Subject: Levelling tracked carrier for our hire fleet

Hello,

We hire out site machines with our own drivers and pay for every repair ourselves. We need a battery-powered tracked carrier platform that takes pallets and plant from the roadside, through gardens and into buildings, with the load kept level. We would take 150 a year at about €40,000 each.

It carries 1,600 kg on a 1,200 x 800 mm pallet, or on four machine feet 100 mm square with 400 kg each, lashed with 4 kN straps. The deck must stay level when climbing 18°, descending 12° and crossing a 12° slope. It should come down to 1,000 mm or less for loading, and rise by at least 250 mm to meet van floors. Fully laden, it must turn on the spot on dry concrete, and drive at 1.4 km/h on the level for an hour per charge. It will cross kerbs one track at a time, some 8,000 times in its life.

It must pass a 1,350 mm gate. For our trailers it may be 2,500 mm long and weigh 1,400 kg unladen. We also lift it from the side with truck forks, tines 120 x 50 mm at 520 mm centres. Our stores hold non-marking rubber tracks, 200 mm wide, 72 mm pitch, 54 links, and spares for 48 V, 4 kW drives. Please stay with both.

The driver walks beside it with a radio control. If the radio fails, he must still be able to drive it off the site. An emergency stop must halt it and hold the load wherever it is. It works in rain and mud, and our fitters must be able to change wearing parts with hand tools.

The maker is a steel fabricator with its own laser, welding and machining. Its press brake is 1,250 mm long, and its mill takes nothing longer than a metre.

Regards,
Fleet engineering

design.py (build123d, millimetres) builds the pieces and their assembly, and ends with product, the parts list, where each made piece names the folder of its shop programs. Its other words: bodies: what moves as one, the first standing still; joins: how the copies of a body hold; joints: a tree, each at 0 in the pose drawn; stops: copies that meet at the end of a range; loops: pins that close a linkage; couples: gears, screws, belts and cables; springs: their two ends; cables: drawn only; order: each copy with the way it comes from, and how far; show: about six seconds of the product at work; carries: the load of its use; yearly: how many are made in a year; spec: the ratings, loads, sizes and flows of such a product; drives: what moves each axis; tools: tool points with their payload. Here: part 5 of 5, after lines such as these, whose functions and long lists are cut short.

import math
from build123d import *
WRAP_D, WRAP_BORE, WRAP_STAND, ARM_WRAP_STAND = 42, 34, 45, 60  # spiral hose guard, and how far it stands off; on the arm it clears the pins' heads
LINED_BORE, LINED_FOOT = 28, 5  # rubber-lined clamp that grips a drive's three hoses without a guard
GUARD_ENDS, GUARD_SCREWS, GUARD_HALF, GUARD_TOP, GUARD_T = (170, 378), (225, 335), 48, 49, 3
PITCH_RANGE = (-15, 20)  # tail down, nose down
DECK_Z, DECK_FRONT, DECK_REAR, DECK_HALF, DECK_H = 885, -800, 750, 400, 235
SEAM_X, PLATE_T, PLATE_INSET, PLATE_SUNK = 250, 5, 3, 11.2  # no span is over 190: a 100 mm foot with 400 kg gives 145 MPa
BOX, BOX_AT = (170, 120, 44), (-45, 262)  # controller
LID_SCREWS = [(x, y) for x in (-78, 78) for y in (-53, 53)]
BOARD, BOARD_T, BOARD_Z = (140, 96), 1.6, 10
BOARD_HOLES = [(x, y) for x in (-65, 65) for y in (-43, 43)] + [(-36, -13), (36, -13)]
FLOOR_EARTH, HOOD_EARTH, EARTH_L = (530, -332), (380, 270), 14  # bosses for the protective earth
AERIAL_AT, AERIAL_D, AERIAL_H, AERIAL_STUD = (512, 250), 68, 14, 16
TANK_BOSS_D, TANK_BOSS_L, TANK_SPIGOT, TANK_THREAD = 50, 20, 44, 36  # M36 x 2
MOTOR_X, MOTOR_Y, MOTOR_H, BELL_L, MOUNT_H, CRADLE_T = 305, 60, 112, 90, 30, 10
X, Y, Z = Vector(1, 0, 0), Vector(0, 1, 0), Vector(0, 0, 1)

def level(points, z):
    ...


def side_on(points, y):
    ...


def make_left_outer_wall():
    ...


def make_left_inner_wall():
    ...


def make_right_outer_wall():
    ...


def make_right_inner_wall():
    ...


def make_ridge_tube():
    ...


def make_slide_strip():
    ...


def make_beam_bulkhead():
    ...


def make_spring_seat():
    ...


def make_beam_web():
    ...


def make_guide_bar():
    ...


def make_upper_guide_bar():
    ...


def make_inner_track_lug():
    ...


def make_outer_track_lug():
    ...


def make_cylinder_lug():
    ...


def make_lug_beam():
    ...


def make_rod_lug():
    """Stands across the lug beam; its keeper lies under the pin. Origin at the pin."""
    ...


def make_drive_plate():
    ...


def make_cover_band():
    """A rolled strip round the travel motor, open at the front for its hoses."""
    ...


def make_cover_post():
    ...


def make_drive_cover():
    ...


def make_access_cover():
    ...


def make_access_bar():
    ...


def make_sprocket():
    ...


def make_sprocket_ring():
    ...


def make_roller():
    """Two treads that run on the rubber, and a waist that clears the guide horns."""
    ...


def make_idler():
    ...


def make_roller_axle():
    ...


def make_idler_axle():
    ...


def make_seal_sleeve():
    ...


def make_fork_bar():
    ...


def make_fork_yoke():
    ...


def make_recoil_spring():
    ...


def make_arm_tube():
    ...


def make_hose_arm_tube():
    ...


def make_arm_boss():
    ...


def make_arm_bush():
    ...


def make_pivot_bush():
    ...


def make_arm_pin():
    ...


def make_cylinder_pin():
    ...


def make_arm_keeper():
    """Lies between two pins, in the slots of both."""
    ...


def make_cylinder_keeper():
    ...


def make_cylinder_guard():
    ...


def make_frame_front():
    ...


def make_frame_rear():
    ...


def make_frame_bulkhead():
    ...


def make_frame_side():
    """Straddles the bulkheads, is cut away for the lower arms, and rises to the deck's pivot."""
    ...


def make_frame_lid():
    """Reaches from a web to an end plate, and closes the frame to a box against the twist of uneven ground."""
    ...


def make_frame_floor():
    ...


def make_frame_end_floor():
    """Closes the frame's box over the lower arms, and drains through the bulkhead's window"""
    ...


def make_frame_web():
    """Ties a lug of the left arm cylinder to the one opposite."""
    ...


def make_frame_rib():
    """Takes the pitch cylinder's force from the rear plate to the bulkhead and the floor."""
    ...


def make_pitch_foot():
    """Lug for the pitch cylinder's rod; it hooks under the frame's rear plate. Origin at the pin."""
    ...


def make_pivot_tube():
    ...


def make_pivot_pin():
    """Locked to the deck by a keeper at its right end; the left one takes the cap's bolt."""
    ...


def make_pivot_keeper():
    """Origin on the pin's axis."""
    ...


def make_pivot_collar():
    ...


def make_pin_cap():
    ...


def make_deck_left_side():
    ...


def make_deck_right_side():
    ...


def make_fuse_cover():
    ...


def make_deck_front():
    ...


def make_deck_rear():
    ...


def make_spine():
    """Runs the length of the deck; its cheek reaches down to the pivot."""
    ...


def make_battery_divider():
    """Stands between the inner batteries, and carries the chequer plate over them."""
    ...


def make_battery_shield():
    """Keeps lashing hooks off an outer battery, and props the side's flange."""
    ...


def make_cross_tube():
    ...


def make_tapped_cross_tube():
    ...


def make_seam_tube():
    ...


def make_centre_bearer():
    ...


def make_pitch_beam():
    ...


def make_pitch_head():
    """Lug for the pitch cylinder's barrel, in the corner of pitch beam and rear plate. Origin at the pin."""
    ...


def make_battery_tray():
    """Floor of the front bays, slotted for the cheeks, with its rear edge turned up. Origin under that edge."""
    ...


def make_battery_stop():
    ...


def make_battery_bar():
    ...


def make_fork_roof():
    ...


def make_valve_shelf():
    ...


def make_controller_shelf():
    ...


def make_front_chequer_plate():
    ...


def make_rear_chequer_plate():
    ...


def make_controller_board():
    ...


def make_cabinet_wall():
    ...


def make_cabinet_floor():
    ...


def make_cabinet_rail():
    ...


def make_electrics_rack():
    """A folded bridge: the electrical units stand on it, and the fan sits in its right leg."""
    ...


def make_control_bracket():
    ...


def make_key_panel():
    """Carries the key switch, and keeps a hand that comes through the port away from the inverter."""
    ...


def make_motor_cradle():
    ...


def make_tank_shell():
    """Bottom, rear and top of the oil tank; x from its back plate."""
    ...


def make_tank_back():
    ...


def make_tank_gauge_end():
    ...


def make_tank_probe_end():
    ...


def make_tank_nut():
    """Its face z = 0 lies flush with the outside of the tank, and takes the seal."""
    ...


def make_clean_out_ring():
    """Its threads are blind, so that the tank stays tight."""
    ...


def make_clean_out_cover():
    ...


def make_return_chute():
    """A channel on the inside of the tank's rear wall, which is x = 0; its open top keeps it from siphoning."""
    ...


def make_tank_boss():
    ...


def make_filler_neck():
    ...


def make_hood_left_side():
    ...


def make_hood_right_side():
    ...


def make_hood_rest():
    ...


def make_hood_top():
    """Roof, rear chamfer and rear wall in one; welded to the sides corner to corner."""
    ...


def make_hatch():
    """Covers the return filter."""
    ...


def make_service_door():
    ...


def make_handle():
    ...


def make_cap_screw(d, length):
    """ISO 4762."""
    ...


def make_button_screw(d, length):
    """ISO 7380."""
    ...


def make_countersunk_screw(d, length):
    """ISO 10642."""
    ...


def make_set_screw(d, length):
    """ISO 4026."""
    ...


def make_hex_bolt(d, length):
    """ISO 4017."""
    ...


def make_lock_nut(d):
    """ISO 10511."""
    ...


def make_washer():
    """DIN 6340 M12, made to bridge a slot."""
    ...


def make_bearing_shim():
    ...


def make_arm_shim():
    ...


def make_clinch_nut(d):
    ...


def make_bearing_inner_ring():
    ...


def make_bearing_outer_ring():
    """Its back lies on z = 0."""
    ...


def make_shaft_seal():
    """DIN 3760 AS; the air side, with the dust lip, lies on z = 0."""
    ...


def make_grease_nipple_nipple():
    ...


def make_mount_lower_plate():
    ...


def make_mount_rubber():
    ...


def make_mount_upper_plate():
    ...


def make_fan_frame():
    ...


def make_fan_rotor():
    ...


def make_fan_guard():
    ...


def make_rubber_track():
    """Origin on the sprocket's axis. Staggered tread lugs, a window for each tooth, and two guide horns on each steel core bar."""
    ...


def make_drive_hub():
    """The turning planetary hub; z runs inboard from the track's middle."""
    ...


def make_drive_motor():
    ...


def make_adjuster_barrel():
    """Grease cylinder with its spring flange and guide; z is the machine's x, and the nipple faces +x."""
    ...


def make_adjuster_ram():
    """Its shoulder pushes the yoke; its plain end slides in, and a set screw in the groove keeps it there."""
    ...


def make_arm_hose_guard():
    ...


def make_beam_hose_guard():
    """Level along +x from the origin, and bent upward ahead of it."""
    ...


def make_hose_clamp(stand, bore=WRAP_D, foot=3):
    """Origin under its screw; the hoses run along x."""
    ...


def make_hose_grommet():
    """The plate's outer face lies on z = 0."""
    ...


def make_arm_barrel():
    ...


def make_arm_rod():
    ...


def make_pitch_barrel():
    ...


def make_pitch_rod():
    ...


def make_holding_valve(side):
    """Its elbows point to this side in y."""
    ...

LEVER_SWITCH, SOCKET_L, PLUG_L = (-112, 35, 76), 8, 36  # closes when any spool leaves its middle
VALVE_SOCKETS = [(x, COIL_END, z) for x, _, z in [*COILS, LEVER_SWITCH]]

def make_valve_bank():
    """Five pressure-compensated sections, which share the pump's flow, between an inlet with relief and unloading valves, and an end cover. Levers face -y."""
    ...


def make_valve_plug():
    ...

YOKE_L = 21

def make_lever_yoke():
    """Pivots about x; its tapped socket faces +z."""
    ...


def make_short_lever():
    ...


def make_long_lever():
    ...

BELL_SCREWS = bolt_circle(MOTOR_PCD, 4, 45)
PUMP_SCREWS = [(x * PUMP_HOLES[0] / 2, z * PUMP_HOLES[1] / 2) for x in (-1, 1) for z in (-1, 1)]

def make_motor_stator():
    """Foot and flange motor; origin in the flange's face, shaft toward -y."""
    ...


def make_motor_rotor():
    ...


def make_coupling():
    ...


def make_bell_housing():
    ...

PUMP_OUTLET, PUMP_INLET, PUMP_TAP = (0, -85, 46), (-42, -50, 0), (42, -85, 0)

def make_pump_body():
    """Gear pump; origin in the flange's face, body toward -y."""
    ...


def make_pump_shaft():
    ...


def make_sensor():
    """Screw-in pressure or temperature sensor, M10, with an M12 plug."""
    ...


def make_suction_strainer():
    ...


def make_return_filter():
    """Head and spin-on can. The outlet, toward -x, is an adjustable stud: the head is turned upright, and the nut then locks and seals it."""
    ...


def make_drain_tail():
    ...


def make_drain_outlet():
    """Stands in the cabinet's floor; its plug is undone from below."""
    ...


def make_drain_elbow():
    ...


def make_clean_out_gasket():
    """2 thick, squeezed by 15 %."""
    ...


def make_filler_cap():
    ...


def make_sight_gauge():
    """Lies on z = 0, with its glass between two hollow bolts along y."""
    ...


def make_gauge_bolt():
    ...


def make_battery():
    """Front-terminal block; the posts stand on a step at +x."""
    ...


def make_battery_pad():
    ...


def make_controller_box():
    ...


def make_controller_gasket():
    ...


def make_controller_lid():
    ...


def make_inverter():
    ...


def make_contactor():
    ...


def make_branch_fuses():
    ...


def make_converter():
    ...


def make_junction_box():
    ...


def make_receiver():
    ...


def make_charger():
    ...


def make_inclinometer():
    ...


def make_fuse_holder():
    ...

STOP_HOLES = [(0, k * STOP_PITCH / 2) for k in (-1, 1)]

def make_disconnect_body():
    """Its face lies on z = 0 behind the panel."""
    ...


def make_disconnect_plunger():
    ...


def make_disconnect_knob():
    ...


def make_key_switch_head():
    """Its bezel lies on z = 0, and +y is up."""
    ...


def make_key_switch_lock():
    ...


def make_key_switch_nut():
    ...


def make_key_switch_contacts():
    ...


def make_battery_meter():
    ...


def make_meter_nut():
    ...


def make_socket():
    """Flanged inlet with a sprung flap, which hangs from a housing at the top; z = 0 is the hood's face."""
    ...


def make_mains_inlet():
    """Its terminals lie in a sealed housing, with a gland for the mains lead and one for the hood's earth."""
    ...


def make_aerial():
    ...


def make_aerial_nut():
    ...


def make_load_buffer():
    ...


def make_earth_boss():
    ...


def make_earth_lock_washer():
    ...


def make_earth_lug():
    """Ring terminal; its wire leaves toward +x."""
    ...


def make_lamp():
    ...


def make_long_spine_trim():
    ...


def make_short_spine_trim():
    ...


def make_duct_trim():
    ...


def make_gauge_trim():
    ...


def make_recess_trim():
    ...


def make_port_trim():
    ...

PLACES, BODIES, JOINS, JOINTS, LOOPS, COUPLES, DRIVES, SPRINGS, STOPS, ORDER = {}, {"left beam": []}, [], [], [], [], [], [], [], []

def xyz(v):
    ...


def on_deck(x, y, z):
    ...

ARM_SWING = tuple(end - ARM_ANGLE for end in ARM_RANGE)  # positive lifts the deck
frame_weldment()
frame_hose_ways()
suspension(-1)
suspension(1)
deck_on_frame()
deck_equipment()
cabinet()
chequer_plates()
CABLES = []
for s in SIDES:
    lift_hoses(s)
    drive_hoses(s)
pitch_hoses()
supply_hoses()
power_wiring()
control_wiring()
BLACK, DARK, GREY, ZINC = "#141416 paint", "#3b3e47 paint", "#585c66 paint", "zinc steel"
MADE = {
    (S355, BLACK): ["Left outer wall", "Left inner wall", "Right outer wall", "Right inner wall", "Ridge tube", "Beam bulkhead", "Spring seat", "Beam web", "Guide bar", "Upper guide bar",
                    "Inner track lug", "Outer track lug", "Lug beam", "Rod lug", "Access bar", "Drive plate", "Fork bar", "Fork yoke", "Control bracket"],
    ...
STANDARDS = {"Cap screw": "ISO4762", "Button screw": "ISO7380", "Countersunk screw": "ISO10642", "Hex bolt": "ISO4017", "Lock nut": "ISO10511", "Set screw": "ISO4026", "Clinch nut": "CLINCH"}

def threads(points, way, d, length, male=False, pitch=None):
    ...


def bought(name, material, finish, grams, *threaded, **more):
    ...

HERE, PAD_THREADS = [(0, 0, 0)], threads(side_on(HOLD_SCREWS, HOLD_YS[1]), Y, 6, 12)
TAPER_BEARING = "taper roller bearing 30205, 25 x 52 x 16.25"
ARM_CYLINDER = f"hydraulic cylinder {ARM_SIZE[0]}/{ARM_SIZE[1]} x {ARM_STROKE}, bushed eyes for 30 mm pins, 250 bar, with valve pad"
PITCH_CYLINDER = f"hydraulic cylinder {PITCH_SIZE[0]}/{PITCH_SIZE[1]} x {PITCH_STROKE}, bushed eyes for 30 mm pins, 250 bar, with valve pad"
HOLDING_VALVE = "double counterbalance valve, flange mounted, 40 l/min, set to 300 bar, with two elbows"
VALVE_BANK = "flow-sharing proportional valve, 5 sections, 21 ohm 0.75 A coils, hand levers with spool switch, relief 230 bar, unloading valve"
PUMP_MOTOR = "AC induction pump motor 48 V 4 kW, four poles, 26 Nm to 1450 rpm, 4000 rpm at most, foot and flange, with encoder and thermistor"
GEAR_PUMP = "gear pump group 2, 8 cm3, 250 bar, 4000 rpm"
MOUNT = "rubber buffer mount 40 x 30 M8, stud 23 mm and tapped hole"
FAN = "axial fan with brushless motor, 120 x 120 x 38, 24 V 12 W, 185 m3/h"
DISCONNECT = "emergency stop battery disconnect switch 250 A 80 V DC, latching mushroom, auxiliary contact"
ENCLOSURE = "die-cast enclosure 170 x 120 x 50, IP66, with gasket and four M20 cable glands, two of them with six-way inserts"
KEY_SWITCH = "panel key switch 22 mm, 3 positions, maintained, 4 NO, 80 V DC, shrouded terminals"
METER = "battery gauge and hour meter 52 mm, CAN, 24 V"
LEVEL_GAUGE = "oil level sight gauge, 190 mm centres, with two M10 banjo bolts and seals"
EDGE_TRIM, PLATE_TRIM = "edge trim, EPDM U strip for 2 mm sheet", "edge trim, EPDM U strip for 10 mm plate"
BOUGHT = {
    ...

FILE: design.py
    "Bearing inner ring": bought(TAPER_BEARING, "bearing steel 100Cr6 ring and rollers, pressed steel cage", "ground steel", 100),
    "Bearing outer ring": bought(TAPER_BEARING, "bearing steel 100Cr6", "ground steel", 50),
    "Bearing shim": bought("shim ring 25 x 35 x 0.5, steel, DIN 988", "steel strip, cold rolled", "steel", 1.85),
    "Arm shim": bought("shim ring 40 x 50 x 1, steel, DIN 988", "steel strip, cold rolled", "steel", 5.5),
    "Washer M12": bought("clamping washer DIN 6340 M12, 13 x 35 x 5, hardened, zinc plated", "steel, hardened to 350 HV", ZINC, 32.5),
    "Shaft seal": bought("rotary shaft seal 35 x 52 x 7, type AS, nbr", "rubber", "black rubber", 17.9),
    "Grease nipple": bought("grease nipple M8x1, DIN 71412 A, straight", ZINC, ZINC, 4.4, threads(HERE, -Z, 8, 5.5, True, 1)),
    "Arm barrel": bought(ARM_CYLINDER, "steel", BLACK, 6700, PAD_THREADS, *[threads([(x, k * (GUARD_HALF - GUARD_T), 0) for x in GUARD_SCREWS], -k * Y, 6, 8) for k in (-1, 1)]),
    "Arm rod": bought(ARM_CYLINDER, "steel, hard chromed", "chrome", 4500),
    "Arm holding valve": bought(HOLDING_VALVE + " facing in", "steel", ZINC, 1600),
    "Pitch barrel": bought(PITCH_CYLINDER, "steel", "#25262b paint", 6000, PAD_THREADS),
    "Pitch rod": bought(PITCH_CYLINDER, "steel, hard chromed", "chrome", 4100),
    "Pitch holding valve": bought(HOLDING_VALVE + " facing out", "steel", ZINC, 1600),
    "Arm hose guard": bought("spiral hose guard 42 mm, 198 long", "HDPE", "black plastic", 68),
    "Beam hose guard": bought("spiral hose guard 42 mm, 198 long", "HDPE", "black plastic", 68),
    "Hose clamp": bought("stand-off hose clip 42 mm, M5", "steel", BLACK, 55),
    "Long hose clamp": bought("stand-off hose clip 42 mm, long foot, M5", "steel", BLACK, 62),
    "Lined hose clamp": bought("stand-off hose clip 28 mm, rubber-lined, M5", "steel", BLACK, 62),
    "Hose grommet": bought("rubber grommet for a 50 mm hole, 50 x 42, 12 mm panel", "rubber CR", "black rubber", 20, flexible=True),
    "Valve bank": bought(VALVE_BANK, "cast iron", "#202124 paint", 16000, threads(VALVE_SOCKETS, Y, 12, SOCKET_L, True, 1)),
    "Valve plug": bought("circular plug M12, 2 poles, IP67, moulded on its lead", "TPU and brass", "black plastic", 12, threads(HERE, Z, 12, SOCKET_L + 1, False, 1)),
    "Lever yoke": bought(VALVE_BANK, "steel", ZINC, 40, threads([(0, 0, YOKE_L)], -Z, 8, 13)),
    "Short lever": bought("valve hand lever M8, straight, with knob", "steel", "#8b8d92 paint", 40, threads(HERE, -Z, 8, 11, True)),
    "Long lever": bought("valve hand lever M8, cranked, with knob", "steel", "chrome", 65, threads(HERE, -Z, 8, 11, True)),
    "Battery": bought("AGM traction battery 12 V 120 Ah, 407 x 174 x 208, front terminals", "lead in an ABS case", "#34363a plastic", 36000),
    "Battery pad": bought("self-adhesive foam strip 40 x 6, 150 long", "EPDM foam, closed cell", "black rubber", 6),
    "Controller box": bought(ENCLOSURE, "aluminium", "aluminium", 420, threads(level(LID_SCREWS, BOX[2]), -Z, 4, 12), threads(level(BOARD_HOLES, BOARD_Z), -Z, 3, 7)),
    "Controller lid": bought(ENCLOSURE, "aluminium", "aluminium", 330),
    "Controller gasket": bought(ENCLOSURE, "silicone rubber", "black rubber", 1.6),
    "Inclinometer": bought("two-axis inclinometer, CANopen, 0.1 degree, 24 V, IP67", "aluminium", "blue paint", 150),
    "Fuse holder": bought("two-way battery fuse holder 80 V with cover, ANL 200 A and MIDI 35 A", "PA6", "black plastic", 240),
    "Motor stator": bought(PUMP_MOTOR, "aluminium and electrical steel", BLACK, 24000, threads(side_on(BELL_SCREWS, 0), Y, 10, 12)),
    "Motor rotor": bought(PUMP_MOTOR, "steel", "steel", 14500),
    "Coupling": bought("jaw coupling size 24, keyed bores 28 and 18", "aluminium", "aluminium", 450),
    "Bell housing": bought("bell housing, motor flange 200 to pump group 2", "aluminium", "aluminium", 1600, threads(side_on(PUMP_SCREWS, -BELL_L), Y, 8, 15)),
    "Pump body": bought(GEAR_PUMP, "aluminium", "aluminium", 2600, threads([PUMP_TAP], -X, 10, 13)),
    "Pump shaft": bought(GEAR_PUMP, "steel", "steel", 790),
    "Pressure sensor": bought("pressure transmitter 250 bar, M10, 4 to 20 mA", "stainless steel", "stainless steel", 70, threads(HERE, -Z, 10, 10, True)),
    "Temperature sensor": bought("oil temperature sensor NTC, M10 with seal", "brass", "brass", 70, threads(HERE, -Z, 10, 10, True)),
    "Mount lower plate": bought(MOUNT, ZINC, ZINC, 28, threads(HERE, -Z, 8, 23, True)),
    "Mount rubber": bought(MOUNT, "rubber, 55 shore a", "black", 36.6),
    "Mount upper plate": bought(MOUNT, ZINC, ZINC, 22.2, threads([(0, 0, MOUNT_H)], -Z, 8, 8)),
    "Suction strainer": bought("tank-mounted suction strainer 125 um, M36 x 2 with seal, 25 mm hose tail", "steel", ZINC, 350, threads(HERE, -Z, TANK_THREAD, 18, True, 2)),
    "Return filter": bought("spin-on return filter 10 um, 50 l/min, with bypass head, adjustable stud M36 x 2 with lock nut and O-ring", "steel and aluminium", "#e4e4e0 paint", 1500, threads(HERE, -X, TANK_THREAD, 18, True, 2)),
    "Drain tail": bought("hose tail 13 mm, M36 x 2 with seal", "steel", ZINC, 250, threads(HERE, -Z, TANK_THREAD, 18, True, 2)),
    "Drain outlet": bought("bulkhead oil drain M20 with screw plug and 13 mm hose tail", "steel", ZINC, 150, threads(HERE, -Z, 20, 36, True)),
    "Drain elbow": bought("adjustable elbow M10 with seal, for a DN6 hose", "steel", ZINC, 50, threads(HERE, -Z, 10, 10, True)),
    "Clean-out gasket": bought("flange gasket 130 x 170 x 2, six holes", "rubber NBR", "black rubber", 24),
    "Filler cap": bought("filler breather cap, M36 x 2", "PA6", "black plastic", 70, threads(HERE, -Z, TANK_THREAD, 16, True, 2)),
    "Sight gauge": bought(LEVEL_GAUGE, "aluminium and glass", "#d8d6c8 paint", 240),
    "Gauge bolt": bought("banjo bolt M10 x 30 with bonded seal", "steel", ZINC, 25, threads(HERE, -Z, 10, 30, True)),
    "Inverter": bought("AC motor controller 48 V 250 A, with key input, precharge, contactor driver, and isolated CAN and run input", "aluminium", "#2a2c30 paint", 2800),
    "Contactor": bought("DC main contactor 200 A 80 V, 48 V 0.25 A coil", "PA6 and copper", "black plastic", 600),
    "Branch fuses": bought("two-way fuse block 80 V with cover, fuses of 15 A and 5 A", "PA6 and copper", "black plastic", 110),
    "Converter": bought("isolated DC-DC converter 48 V to 24 V 15 A, fused, with enable input", "aluminium", "aluminium", 600),
    "Junction box": bought("terminal and fuse box, 32 terminals, six blade fuses, thirteen keyed plugs, IP65", "PA6", "#9a9da3 plastic", 450),
    "Receiver": bought("radio remote control receiver 2.4 GHz, CAN, two stop relays, 24 V, paired with its belt transmitter", "PA6", "#d9822b plastic", 550),
    "Aerial": bought("puck aerial 2.4 GHz, IP67, M16 stud, with coaxial lead and plug", "ASA", "black plastic", 70, threads(HERE, -Z, AERIAL_STUD, 14, True, 1.5)),
    "Aerial nut": bought("panel nut M16 x 1.5", "brass", "nickel", 10, threads(HERE, Z, AERIAL_STUD, 6, False, 1.5)),
    "Key switch head": bought(KEY_SWITCH, "PA6", "black plastic", 12, threads([(0, 0, -2)], -Z, 22, 14, True, 1.5)),
    "Key switch lock": bought(KEY_SWITCH, "zinc alloy", "chrome", 24),
    "Key switch nut": bought(KEY_SWITCH, "PA6", "grey plastic", 2.5, threads(HERE, Z, 22, 5, False, 1.5)),
    "Key switch contacts": bought(KEY_SWITCH, "PA6", "grey plastic", 45),
    "Charger": bought("on-board battery charger 230 V 1300 W to 48 V 25 A, class I, with locking mains plug, mains fuse and drive interlock", "aluminium", "aluminium", 4200),
    "Fan frame": bought(FAN, "pbt, glass-filled", "black plastic", 188),
    "Fan guard": bought("finger guard for a 120 mm fan, pressed steel", "steel", ZINC, 85),
    "Fan rotor": bought(FAN, "pbt, glass-filled, on a steel ring magnet", "dark grey plastic", 124),
    "Disconnect body": bought(DISCONNECT, "PA6 and copper", "black plastic", 520, threads(level(STOP_HOLES, 0), -Z, 5, 12)),
    "Disconnect plunger": bought(DISCONNECT, "steel", ZINC, 40, threads([(0, 0, 20)], Z, 8, 10, True)),
    "Disconnect knob": bought("red mushroom knob 60 mm, M8", "PA6", "#e0201c plastic", 45, threads([(0, 0, 20)], Z, 8, 12)),
    "Battery meter": bought(METER, "ABS", "#2c2e33 plastic", 90, threads([(0, 0, -2)], -Z, 52, 40, True, 1.5)),
    "Meter nut": bought("ring nut M52 x 1.5 for a panel gauge", "PA6", "black plastic", 10, threads(HERE, Z, 52, 10, False, 1.5)),
    "Mains inlet": bought("flanged mains inlet 230 V 16 A with sprung flap, sealed rear housing and cable glands, IP54", "PA6", "black plastic", 180),
    "Control socket": bought("flanged 7-pole socket with sprung flap, IP54, for a cable control", "PA6", "black plastic", 140),
    "Earth boss": bought("weld-on earthing boss 14 x 14, tapped M6, its face left bare", "steel", "steel", 14, threads([(0, 0, EARTH_L)], -Z, 6, EARTH_L - 2)),
    "Earth lock washer": bought("serrated lock washer DIN 6798 A 6.4", "spring steel", ZINC, 0.3),
    "Earth lug": bought("crimp ring terminal M6 for 2.5 mm2, DIN 46234", "copper, tinned", "tin", 1.6),
    "Lamp": bought("LED service lamp 24 V 2 W", "PC", "white plastic", 45),
    "Load buffer": bought("self-adhesive rubber buffer 30 x 26 x 7", "rubber EPDM", "dark grey rubber", 6),
    "Gauge trim": bought(EDGE_TRIM + ", 600 long", "rubber EPDM", "black rubber", 55),
    "Recess trim": bought(EDGE_TRIM + ", 615 long", "rubber EPDM", "black rubber", 55),
    "Long spine trim": bought(PLATE_TRIM + ", 800 long", "rubber EPDM", "black rubber", 87),
    "Short spine trim": bought(PLATE_TRIM + ", 570 long", "rubber EPDM", "black rubber", 62),
    "Duct trim": bought(PLATE_TRIM + ", 395 long", "rubber EPDM", "black rubber", 43),
    "Port trim": bought(EDGE_TRIM + ", 420 long", "rubber EPDM", "black rubber", 40),
}
PIECES = {name: {"folder": name.lower().replace(" ", "_").replace("-", "_"), "material": material, "finish": finish} for (material, finish), names in MADE.items() for name in names}
PIECES |= BOUGHT | {name: {"bought": name.replace(kind, standard), "finish": ZINC} for name in PLACES for kind, standard in STANDARDS.items() if name.startswith(kind + " M")}


def copies(name, shape):
    return [shape.moved(place) for place in PLACES[name]]


if __name__ == "__main__":
    assembly = Compound(children=[
        *copies("Frame floor", make_frame_floor()),  # Frame floor
        *copies("Frame end floor", make_frame_end_floor()),  # Frame end floor
        *copies("Frame bulkhead", make_frame_bulkhead()),  # Frame bulkhead
        *copies("Frame side", make_frame_side()),  # Frame side
        *copies("Frame web", make_frame_web()),  # Frame web
        *copies("Frame rib", make_frame_rib()),  # Frame rib
        *copies("Frame front", make_frame_front()),  # Frame front
        *copies("Frame rear", make_frame_rear()),  # Frame rear
        *copies("Pivot tube", make_pivot_tube()),  # Pivot tube
        *copies("Frame lid", make_frame_lid()),  # Frame lid
        *copies("Cylinder lug", make_cylinder_lug()),  # Cylinder lug
        *copies("Pitch foot", make_pitch_foot()),  # Pitch foot
        *copies("Pivot bush", make_pivot_bush()),  # Pivot bush
        *copies("Grease nipple", make_grease_nipple_nipple()),  # Grease nipple
        *copies("Arm tube", make_arm_tube()),  # Arm tube
        *copies("Arm boss", make_arm_boss()),  # Arm boss
        *copies("Arm bush", make_arm_bush()),  # Arm bush
        *copies("Arm shim", make_arm_shim()),  # Arm shim
        *copies("Arm pin", make_arm_pin()),  # Arm pin
        *copies("Arm keeper", make_arm_keeper()),  # Arm keeper
        *copies("Hose arm tube", make_hose_arm_tube()),  # Hose arm tube
        *copies("Arm barrel", make_arm_barrel()),  # Arm barrel
        *copies("Arm rod", make_arm_rod()),  # Arm rod
        *copies("Arm holding valve", make_holding_valve(1)),  # Arm holding valve
        *copies("Cylinder guard", make_cylinder_guard()),  # Cylinder guard
        *copies("Cylinder pin", make_cylinder_pin()),  # Cylinder pin
        *copies("Cylinder keeper", make_cylinder_keeper()),  # Cylinder keeper
        *copies("Ridge tube", make_ridge_tube()),  # Ridge tube
        *copies("Spring seat", make_spring_seat()),  # Spring seat
        *copies("Beam bulkhead", make_beam_bulkhead()),  # Beam bulkhead
        *copies("Beam web", make_beam_web()),  # Beam web
        *copies("Left inner wall", make_left_inner_wall()),  # Left inner wall
        *copies("Left outer wall", make_left_outer_wall()),  # Left outer wall
        *copies("Guide bar", make_guide_bar()),  # Guide bar
        *copies("Upper guide bar", make_upper_guide_bar()),  # Upper guide bar
        *copies("Access bar", make_access_bar()),  # Access bar
        *copies("Lug beam", make_lug_beam()),  # Lug beam
        *copies("Rod lug", make_rod_lug()),  # Rod lug
        *copies("Inner track lug", make_inner_track_lug()),  # Inner track lug
        *copies("Outer track lug", make_outer_track_lug()),  # Outer track lug
        *copies("Drive plate", make_drive_plate()),  # Drive plate
        *copies("Cover post", make_cover_post()),  # Cover post
        *copies("Cover band", make_cover_band()),  # Cover band
        *copies("Roller", make_roller()),  # Roller
        *copies("Roller axle", make_roller_axle()),  # Roller axle
        *copies("Bearing inner ring", make_bearing_inner_ring()),  # Bearing inner ring
        *copies("Bearing outer ring", make_bearing_outer_ring()),  # Bearing outer ring
        *copies("Bearing shim", make_bearing_shim()),  # Bearing shim
        *copies("Shaft seal", make_shaft_seal()),  # Shaft seal
        *copies("Seal sleeve", make_seal_sleeve()),  # Seal sleeve
        *copies("Idler", make_idler()),  # Idler
        *copies("Idler axle", make_idler_axle()),  # Idler axle
        *copies("Fork yoke", make_fork_yoke()),  # Fork yoke
        *copies("Fork bar", make_fork_bar()),  # Fork bar
        *copies("Drive motor", make_drive_motor()),  # Drive motor
        *copies("Drive hub", make_drive_hub()),  # Drive hub
        *copies("Sprocket", make_sprocket()),  # Sprocket
        *copies("Sprocket ring", make_sprocket_ring()),  # Sprocket ring
        *copies("Recoil spring", make_recoil_spring()),  # Recoil spring
        *copies("Adjuster barrel", make_adjuster_barrel()),  # Adjuster barrel
        *copies("Adjuster ram", make_adjuster_ram()),  # Adjuster ram
        *copies("Slide strip", make_slide_strip()),  # Slide strip
        *copies("Rubber track", make_rubber_track()),  # Rubber track
        *copies("Access cover", make_access_cover()),  # Access cover
        *copies("Drive cover", make_drive_cover()),  # Drive cover
        *copies("Beam hose guard", make_beam_hose_guard()),  # Beam hose guard

        *copies("Hose clamp", make_hose_clamp(WRAP_STAND)),  # Hose clamp
        *copies("Long hose clamp", make_hose_clamp(ARM_WRAP_STAND)),  # Long hose clamp
        *copies("Lined hose clamp", make_hose_clamp(WRAP_STAND, LINED_BORE, LINED_FOOT)),  # Lined hose clamp
        *copies("Hose grommet", make_hose_grommet()),  # Hose grommet
        *copies("Arm hose guard", make_arm_hose_guard()),  # Arm hose guard
        *copies("Right inner wall", make_right_inner_wall()),  # Right inner wall
        *copies("Right outer wall", make_right_outer_wall()),  # Right outer wall
        *copies("Pitch barrel", make_pitch_barrel()),  # Pitch barrel
        *copies("Pitch rod", make_pitch_rod()),  # Pitch rod
        *copies("Pitch holding valve", make_holding_valve(-1)),  # Pitch holding valve
        *copies("Battery tray", make_battery_tray()),  # Battery tray
        *copies("Battery stop", make_battery_stop()),  # Battery stop
        *copies("Pitch beam", make_pitch_beam()),  # Pitch beam
        *copies("Spine", make_spine()),  # Spine
        *copies("Tapped cross tube", make_tapped_cross_tube()),  # Tapped cross tube
        *copies("Cross tube", make_cross_tube()),  # Cross tube
        *copies("Seam tube", make_seam_tube()),  # Seam tube
        *copies("Centre bearer", make_centre_bearer()),  # Centre bearer
        *copies("Deck front", make_deck_front()),  # Deck front
        *copies("Deck rear", make_deck_rear()),  # Deck rear
        *copies("Battery divider", make_battery_divider()),  # Battery divider
        *copies("Pitch head", make_pitch_head()),  # Pitch head
        *copies("Valve shelf", make_valve_shelf()),  # Valve shelf
        *copies("Controller shelf", make_controller_shelf()),  # Controller shelf
        *copies("Battery shield", make_battery_shield()),  # Battery shield
        *copies("Fork roof", make_fork_roof()),  # Fork roof
        *copies("Deck left side", make_deck_left_side()),  # Deck left side
        *copies("Pivot collar", make_pivot_collar()),  # Pivot collar
        *copies("Deck right side", make_deck_right_side()),  # Deck right side
        *copies("Pivot pin", make_pivot_pin()),  # Pivot pin
        *copies("Pivot keeper", make_pivot_keeper()),  # Pivot keeper
        *copies("Pin cap", make_pin_cap()),  # Pin cap
        *copies("Long spine trim", make_long_spine_trim()),  # Long spine trim
        *copies("Short spine trim", make_short_spine_trim()),  # Short spine trim
        *copies("Valve bank", make_valve_bank()),  # Valve bank
        *copies("Lever yoke", make_lever_yoke()),  # Lever yoke
        *copies("Valve plug", make_valve_plug()),  # Valve plug
        *copies("Short lever", make_short_lever()),  # Short lever
        *copies("Long lever", make_long_lever()),  # Long lever
        *copies("Controller box", make_controller_box()),  # Controller box
        *copies("Controller board", make_controller_board()),  # Controller board
        *copies("Controller lid", make_controller_lid()),  # Controller lid
        *copies("Controller gasket", make_controller_gasket()),  # Controller gasket
        *copies("Inclinometer", make_inclinometer()),  # Inclinometer
        *copies("Fuse holder", make_fuse_holder()),  # Fuse holder
        *copies("Fuse cover", make_fuse_cover()),  # Fuse cover
        *copies("Battery", make_battery()),  # Battery
        *copies("Battery bar", make_battery_bar()),  # Battery bar
        *copies("Battery pad", make_battery_pad()),  # Battery pad
        *copies("Electrics rack", make_electrics_rack()),  # Electrics rack
        *copies("Cabinet floor", make_cabinet_floor()),  # Cabinet floor
        *copies("Cabinet wall", make_cabinet_wall()),  # Cabinet wall
        *copies("Cabinet rail", make_cabinet_rail()),  # Cabinet rail
        *copies("Earth boss", make_earth_boss()),  # Earth boss
        *copies("Earth lock washer", make_earth_lock_washer()),  # Earth lock washer
        *copies("Earth lug", make_earth_lug()),  # Earth lug
        *copies("Load buffer", make_load_buffer()),  # Load buffer
        *copies("Duct trim", make_duct_trim()),  # Duct trim
        *copies("Control bracket", make_control_bracket()),  # Control bracket
        *copies("Disconnect body", make_disconnect_body()),  # Disconnect body
        *copies("Disconnect plunger", make_disconnect_plunger()),  # Disconnect plunger
        *copies("Disconnect knob", make_disconnect_knob()),  # Disconnect knob
        *copies("Battery meter", make_battery_meter()),  # Battery meter
        *copies("Meter nut", make_meter_nut()),  # Meter nut
        *copies("Charger", make_charger()),  # Charger
        *copies("Inverter", make_inverter()),  # Inverter
        *copies("Contactor", make_contactor()),  # Contactor
        *copies("Branch fuses", make_branch_fuses()),  # Branch fuses
        *copies("Converter", make_converter()),  # Converter
        *copies("Junction box", make_junction_box()),  # Junction box
        *copies("Receiver", make_receiver()),  # Receiver
        *copies("Key panel", make_key_panel()),  # Key panel
        *copies("Key switch head", make_key_switch_head()),  # Key switch head
        *copies("Key switch lock", make_key_switch_lock()),  # Key switch lock
        *copies("Key switch nut", make_key_switch_nut()),  # Key switch nut
        *copies("Key switch contacts", make_key_switch_contacts()),  # Key switch contacts
        *copies("Fan frame", make_fan_frame()),  # Fan frame
        *copies("Fan rotor", make_fan_rotor()),  # Fan rotor
        *copies("Fan guard", make_fan_guard()),  # Fan guard
        *copies("Motor stator", make_motor_stator()),  # Motor stator
        *copies("Motor rotor", make_motor_rotor()),  # Motor rotor
        *copies("Coupling", make_coupling()),  # Coupling
        *copies("Bell housing", make_bell_housing()),  # Bell housing
        *copies("Pump body", make_pump_body()),  # Pump body
        *copies("Pump shaft", make_pump_shaft()),  # Pump shaft
        *copies("Pressure sensor", make_sensor()),  # Pressure sensor
        *copies("Motor cradle", make_motor_cradle()),  # Motor cradle
        *copies("Mount lower plate", make_mount_lower_plate()),  # Mount lower plate
        *copies("Mount rubber", make_mount_rubber()),  # Mount rubber
        *copies("Mount upper plate", make_mount_upper_plate()),  # Mount upper plate
        *copies("Tank gauge end", make_tank_gauge_end()),  # Tank gauge end
        *copies("Tank nut", make_tank_nut()),  # Tank nut
        *copies("Tank probe end", make_tank_probe_end()),  # Tank probe end
        *copies("Tank shell", make_tank_shell()),  # Tank shell
        *copies("Return chute", make_return_chute()),  # Return chute
        *copies("Tank back", make_tank_back()),  # Tank back
        *copies("Tank boss", make_tank_boss()),  # Tank boss
        *copies("Filler neck", make_filler_neck()),  # Filler neck
        *copies("Clean-out ring", make_clean_out_ring()),  # Clean-out ring
        *copies("Clean-out gasket", make_clean_out_gasket()),  # Clean-out gasket
        *copies("Clean-out cover", make_clean_out_cover()),  # Clean-out cover
        *copies("Drain tail", make_drain_tail()),  # Drain tail
        *copies("Drain elbow", make_drain_elbow()),  # Drain elbow
        *copies("Drain outlet", make_drain_outlet()),  # Drain outlet
        *copies("Suction strainer", make_suction_strainer()),  # Suction strainer
        *copies("Return filter", make_return_filter()),  # Return filter
        *copies("Sight gauge", make_sight_gauge()),  # Sight gauge
        *copies("Gauge bolt", make_gauge_bolt()),  # Gauge bolt
        *copies("Temperature sensor", make_sensor()),  # Temperature sensor
        *copies("Hood top", make_hood_top()),  # Hood top
        *copies("Hood left side", make_hood_left_side()),  # Hood left side
        *copies("Hood right side", make_hood_right_side()),  # Hood right side
        *copies("Hood rest", make_hood_rest()),  # Hood rest
        *copies("Gauge trim", make_gauge_trim()),  # Gauge trim
        *copies("Recess trim", make_recess_trim()),  # Recess trim
        *copies("Port trim", make_port_trim()),  # Port trim
        *copies("Mains inlet", make_mains_inlet()),  # Mains inlet
        *copies("Control socket", make_socket()),  # Control socket
        *copies("Hatch", make_hatch()),  # Hatch
        *copies("Handle", make_handle()),  # Handle
        *copies("Aerial", make_aerial()),  # Aerial
        *copies("Aerial nut", make_aerial_nut()),  # Aerial nut
        *copies("Lamp", make_lamp()),  # Lamp
        *copies("Service door", make_service_door()),  # Service door
        *copies("Filler cap", make_filler_cap()),  # Filler cap
        *copies("Front chequer plate", make_front_chequer_plate()),  # Front chequer plate
        *copies("Rear chequer plate", make_rear_chequer_plate()),  # Rear chequer plate
        *copies("Button screw M3x8", make_button_screw(3, 8)),  # Button screw M3x8
        *copies("Button screw M5x10", make_button_screw(5, 10)),  # Button screw M5x10
        *copies("Button screw M5x16", make_button_screw(5, 16)),  # Button screw M5x16
        *copies("Button screw M5x20", make_button_screw(5, 20)),  # Button screw M5x20
        *copies("Button screw M5x25", make_button_screw(5, 25)),  # Button screw M5x25
        *copies("Button screw M6x10", make_button_screw(6, 10)),  # Button screw M6x10
        *copies("Button screw M8x12", make_button_screw(8, 12)),  # Button screw M8x12
        *copies("Button screw M8x16", make_button_screw(8, 16)),  # Button screw M8x16
        *copies("Cap screw M10x25", make_cap_screw(10, 25)),  # Cap screw M10x25
        *copies("Cap screw M10x35", make_cap_screw(10, 35)),  # Cap screw M10x35
        *copies("Cap screw M10x40", make_cap_screw(10, 40)),  # Cap screw M10x40
        *copies("Cap screw M12x25", make_cap_screw(12, 25)),  # Cap screw M12x25
        *copies("Cap screw M4x16", make_cap_screw(4, 16)),  # Cap screw M4x16
        *copies("Cap screw M4x50", make_cap_screw(4, 50)),  # Cap screw M4x50
        *copies("Cap screw M5x10", make_cap_screw(5, 10)),  # Cap screw M5x10
        *copies("Cap screw M6x12", make_cap_screw(6, 12)),  # Cap screw M6x12
        *copies("Cap screw M6x20", make_cap_screw(6, 20)),  # Cap screw M6x20
        *copies("Cap screw M6x55", make_cap_screw(6, 55)),  # Cap screw M6x55
        *copies("Cap screw M8x16", make_cap_screw(8, 16)),  # Cap screw M8x16
        *copies("Cap screw M8x30", make_cap_screw(8, 30)),  # Cap screw M8x30
        *copies("Clinch nut M5", make_clinch_nut(5)),  # Clinch nut M5
        *copies("Clinch nut M6", make_clinch_nut(6)),  # Clinch nut M6
        *copies("Countersunk screw M12x40", make_countersunk_screw(12, 40)),  # Countersunk screw M12x40
        *copies("Countersunk screw M5x12", make_countersunk_screw(5, 12)),  # Countersunk screw M5x12
        *copies("Countersunk screw M5x16", make_countersunk_screw(5, 16)),  # Countersunk screw M5x16
        *copies("Hex bolt M10x20", make_hex_bolt(10, 20)),  # Hex bolt M10x20
        *copies("Hex bolt M10x25", make_hex_bolt(10, 25)),  # Hex bolt M10x25
        *copies("Hex bolt M12x30", make_hex_bolt(12, 30)),  # Hex bolt M12x30
        *copies("Hex bolt M8x16", make_hex_bolt(8, 16)),  # Hex bolt M8x16
        *copies("Lock nut M10", make_lock_nut(10)),  # Lock nut M10
        *copies("Lock nut M12", make_lock_nut(12)),  # Lock nut M12
        *copies("Lock nut M20", make_lock_nut(20)),  # Lock nut M20
        *copies("Lock nut M4", make_lock_nut(4)),  # Lock nut M4
        *copies("Lock nut M5", make_lock_nut(5)),  # Lock nut M5
        *copies("Lock nut M8", make_lock_nut(8)),  # Lock nut M8
        *copies("Set screw M8x16", make_set_screw(8, 16)),  # Set screw M8x16
        *copies("Washer M12", make_washer()),  # Washer M12
    ])

product = {
    "name": "Levelling crawler carrier",
    "yearly": 150,
    "pieces": PIECES,
    "bodies": BODIES,
    "joins": JOINS,
    "joints": JOINTS,
    "loops": LOOPS,
    "couples": COUPLES,
    "springs": SPRINGS,
    "stops": STOPS,
    "drives": DRIVES,
    # 48 V: four 12 V 120 Ah blocks, 200 A fuse, stop switch, contactor, inverter, pump motor, all in 35 mm2. Rated 98 A; 134 A at peak torque; the inverter limits it to 150.
    #       The charger feeds 25 A straight to the battery through its own 35 A fuse, ahead of the stop switch, and blocks travel by its interlock.
    # Key line: 48 V from behind the stop switch, 5 A fuse, key (radio, off, hand), junction box. It enables the converter and feeds the inverter's key input;
    #       the inverter charges its capacitors from it, and only then closes the contactor by its own driver.
    # 230 V: inlet, 6 A, to the charger's own fuse. Earth goes from the inlet to the hood and, in the mains lead, to the charger, and from there to the cabinet's floor.
    # 24 V: converter, 15 A, fed behind the stop switch through a 15 A fuse. Through the junction box it supplies controller (10 A fuse), receiver, meter, fan (0.5 A) and lamp.
    # 3.3 V: regulator on the controller board, 0.1 A. CAN joins controller, inclinometer, receiver, meter and inverter. The receiver's aerial stands on the roof.
    # Arms, pitch and tracks: two valve coils each, on the board's outputs Q2 to Q11, each by its own lead and plug; Q1 shuts the unloading valve. A shunt for each section
    #       lets the board hold the current (0.75 A takes 21 V in a hot coil), and find a short or a break; it then unloads and stops the pump.
    # Hand levers: with the key at hand, the receiver's relays are bridged and the spool switch is live. Any lever then shuts the unloading valve by Q12 and works the
    #       inverter's run input, 1,450 rpm, without radio, CAN or microcontroller.
    # Pressure and oil temperature: two analogue inputs, through the loom. Motor encoder and thermistor: the inverter's signal plug.
    # Track brakes: spring-applied, released by the drives' own pressure.
    # Stop: the red knob breaks the 48 V and, by its second contact, the 24 V of all coils; the receiver's two relays break that 24 V and the contactor's coil.
    #       The pump stops and unloads, the spools centre, the brakes close, and the counterbalance valves hold the cylinders.
    "cables": CABLES,
    "order": ORDER,
    "tools": [{"on": "Front chequer plate-1", "at": xyz(on_deck(0, 0, DECK_H + PLATE_T)), "payload_kg": 1600}],
    "carries": [{"on": ["Front chequer plate-1", "Rear chequer plate-1"], "newtons": 15700}],
    "show": [
        {"move": {"left track": 180, "right track": 180}, "seconds": 1.2, "steady": True},
        {"move": {"left arm": ARM_SWING[0], "right arm": ARM_SWING[0]}, "seconds": 1.3},
        {"move": {"left arm": ARM_SWING[1], "right arm": ARM_SWING[1]}, "seconds": 1.3},
        {"move": {"pitch": PITCH_RANGE[1]}, "seconds": 0.9},
        {"move": {"pitch": PITCH_RANGE[0]}, "seconds": 1.1},
        {"move": {"pitch": 0, "left arm": 0, "right arm": 0}, "seconds": 0.8},
    ],
    "spec": {"grams": 1200000, "volts": 48, "watts": 4000},
}
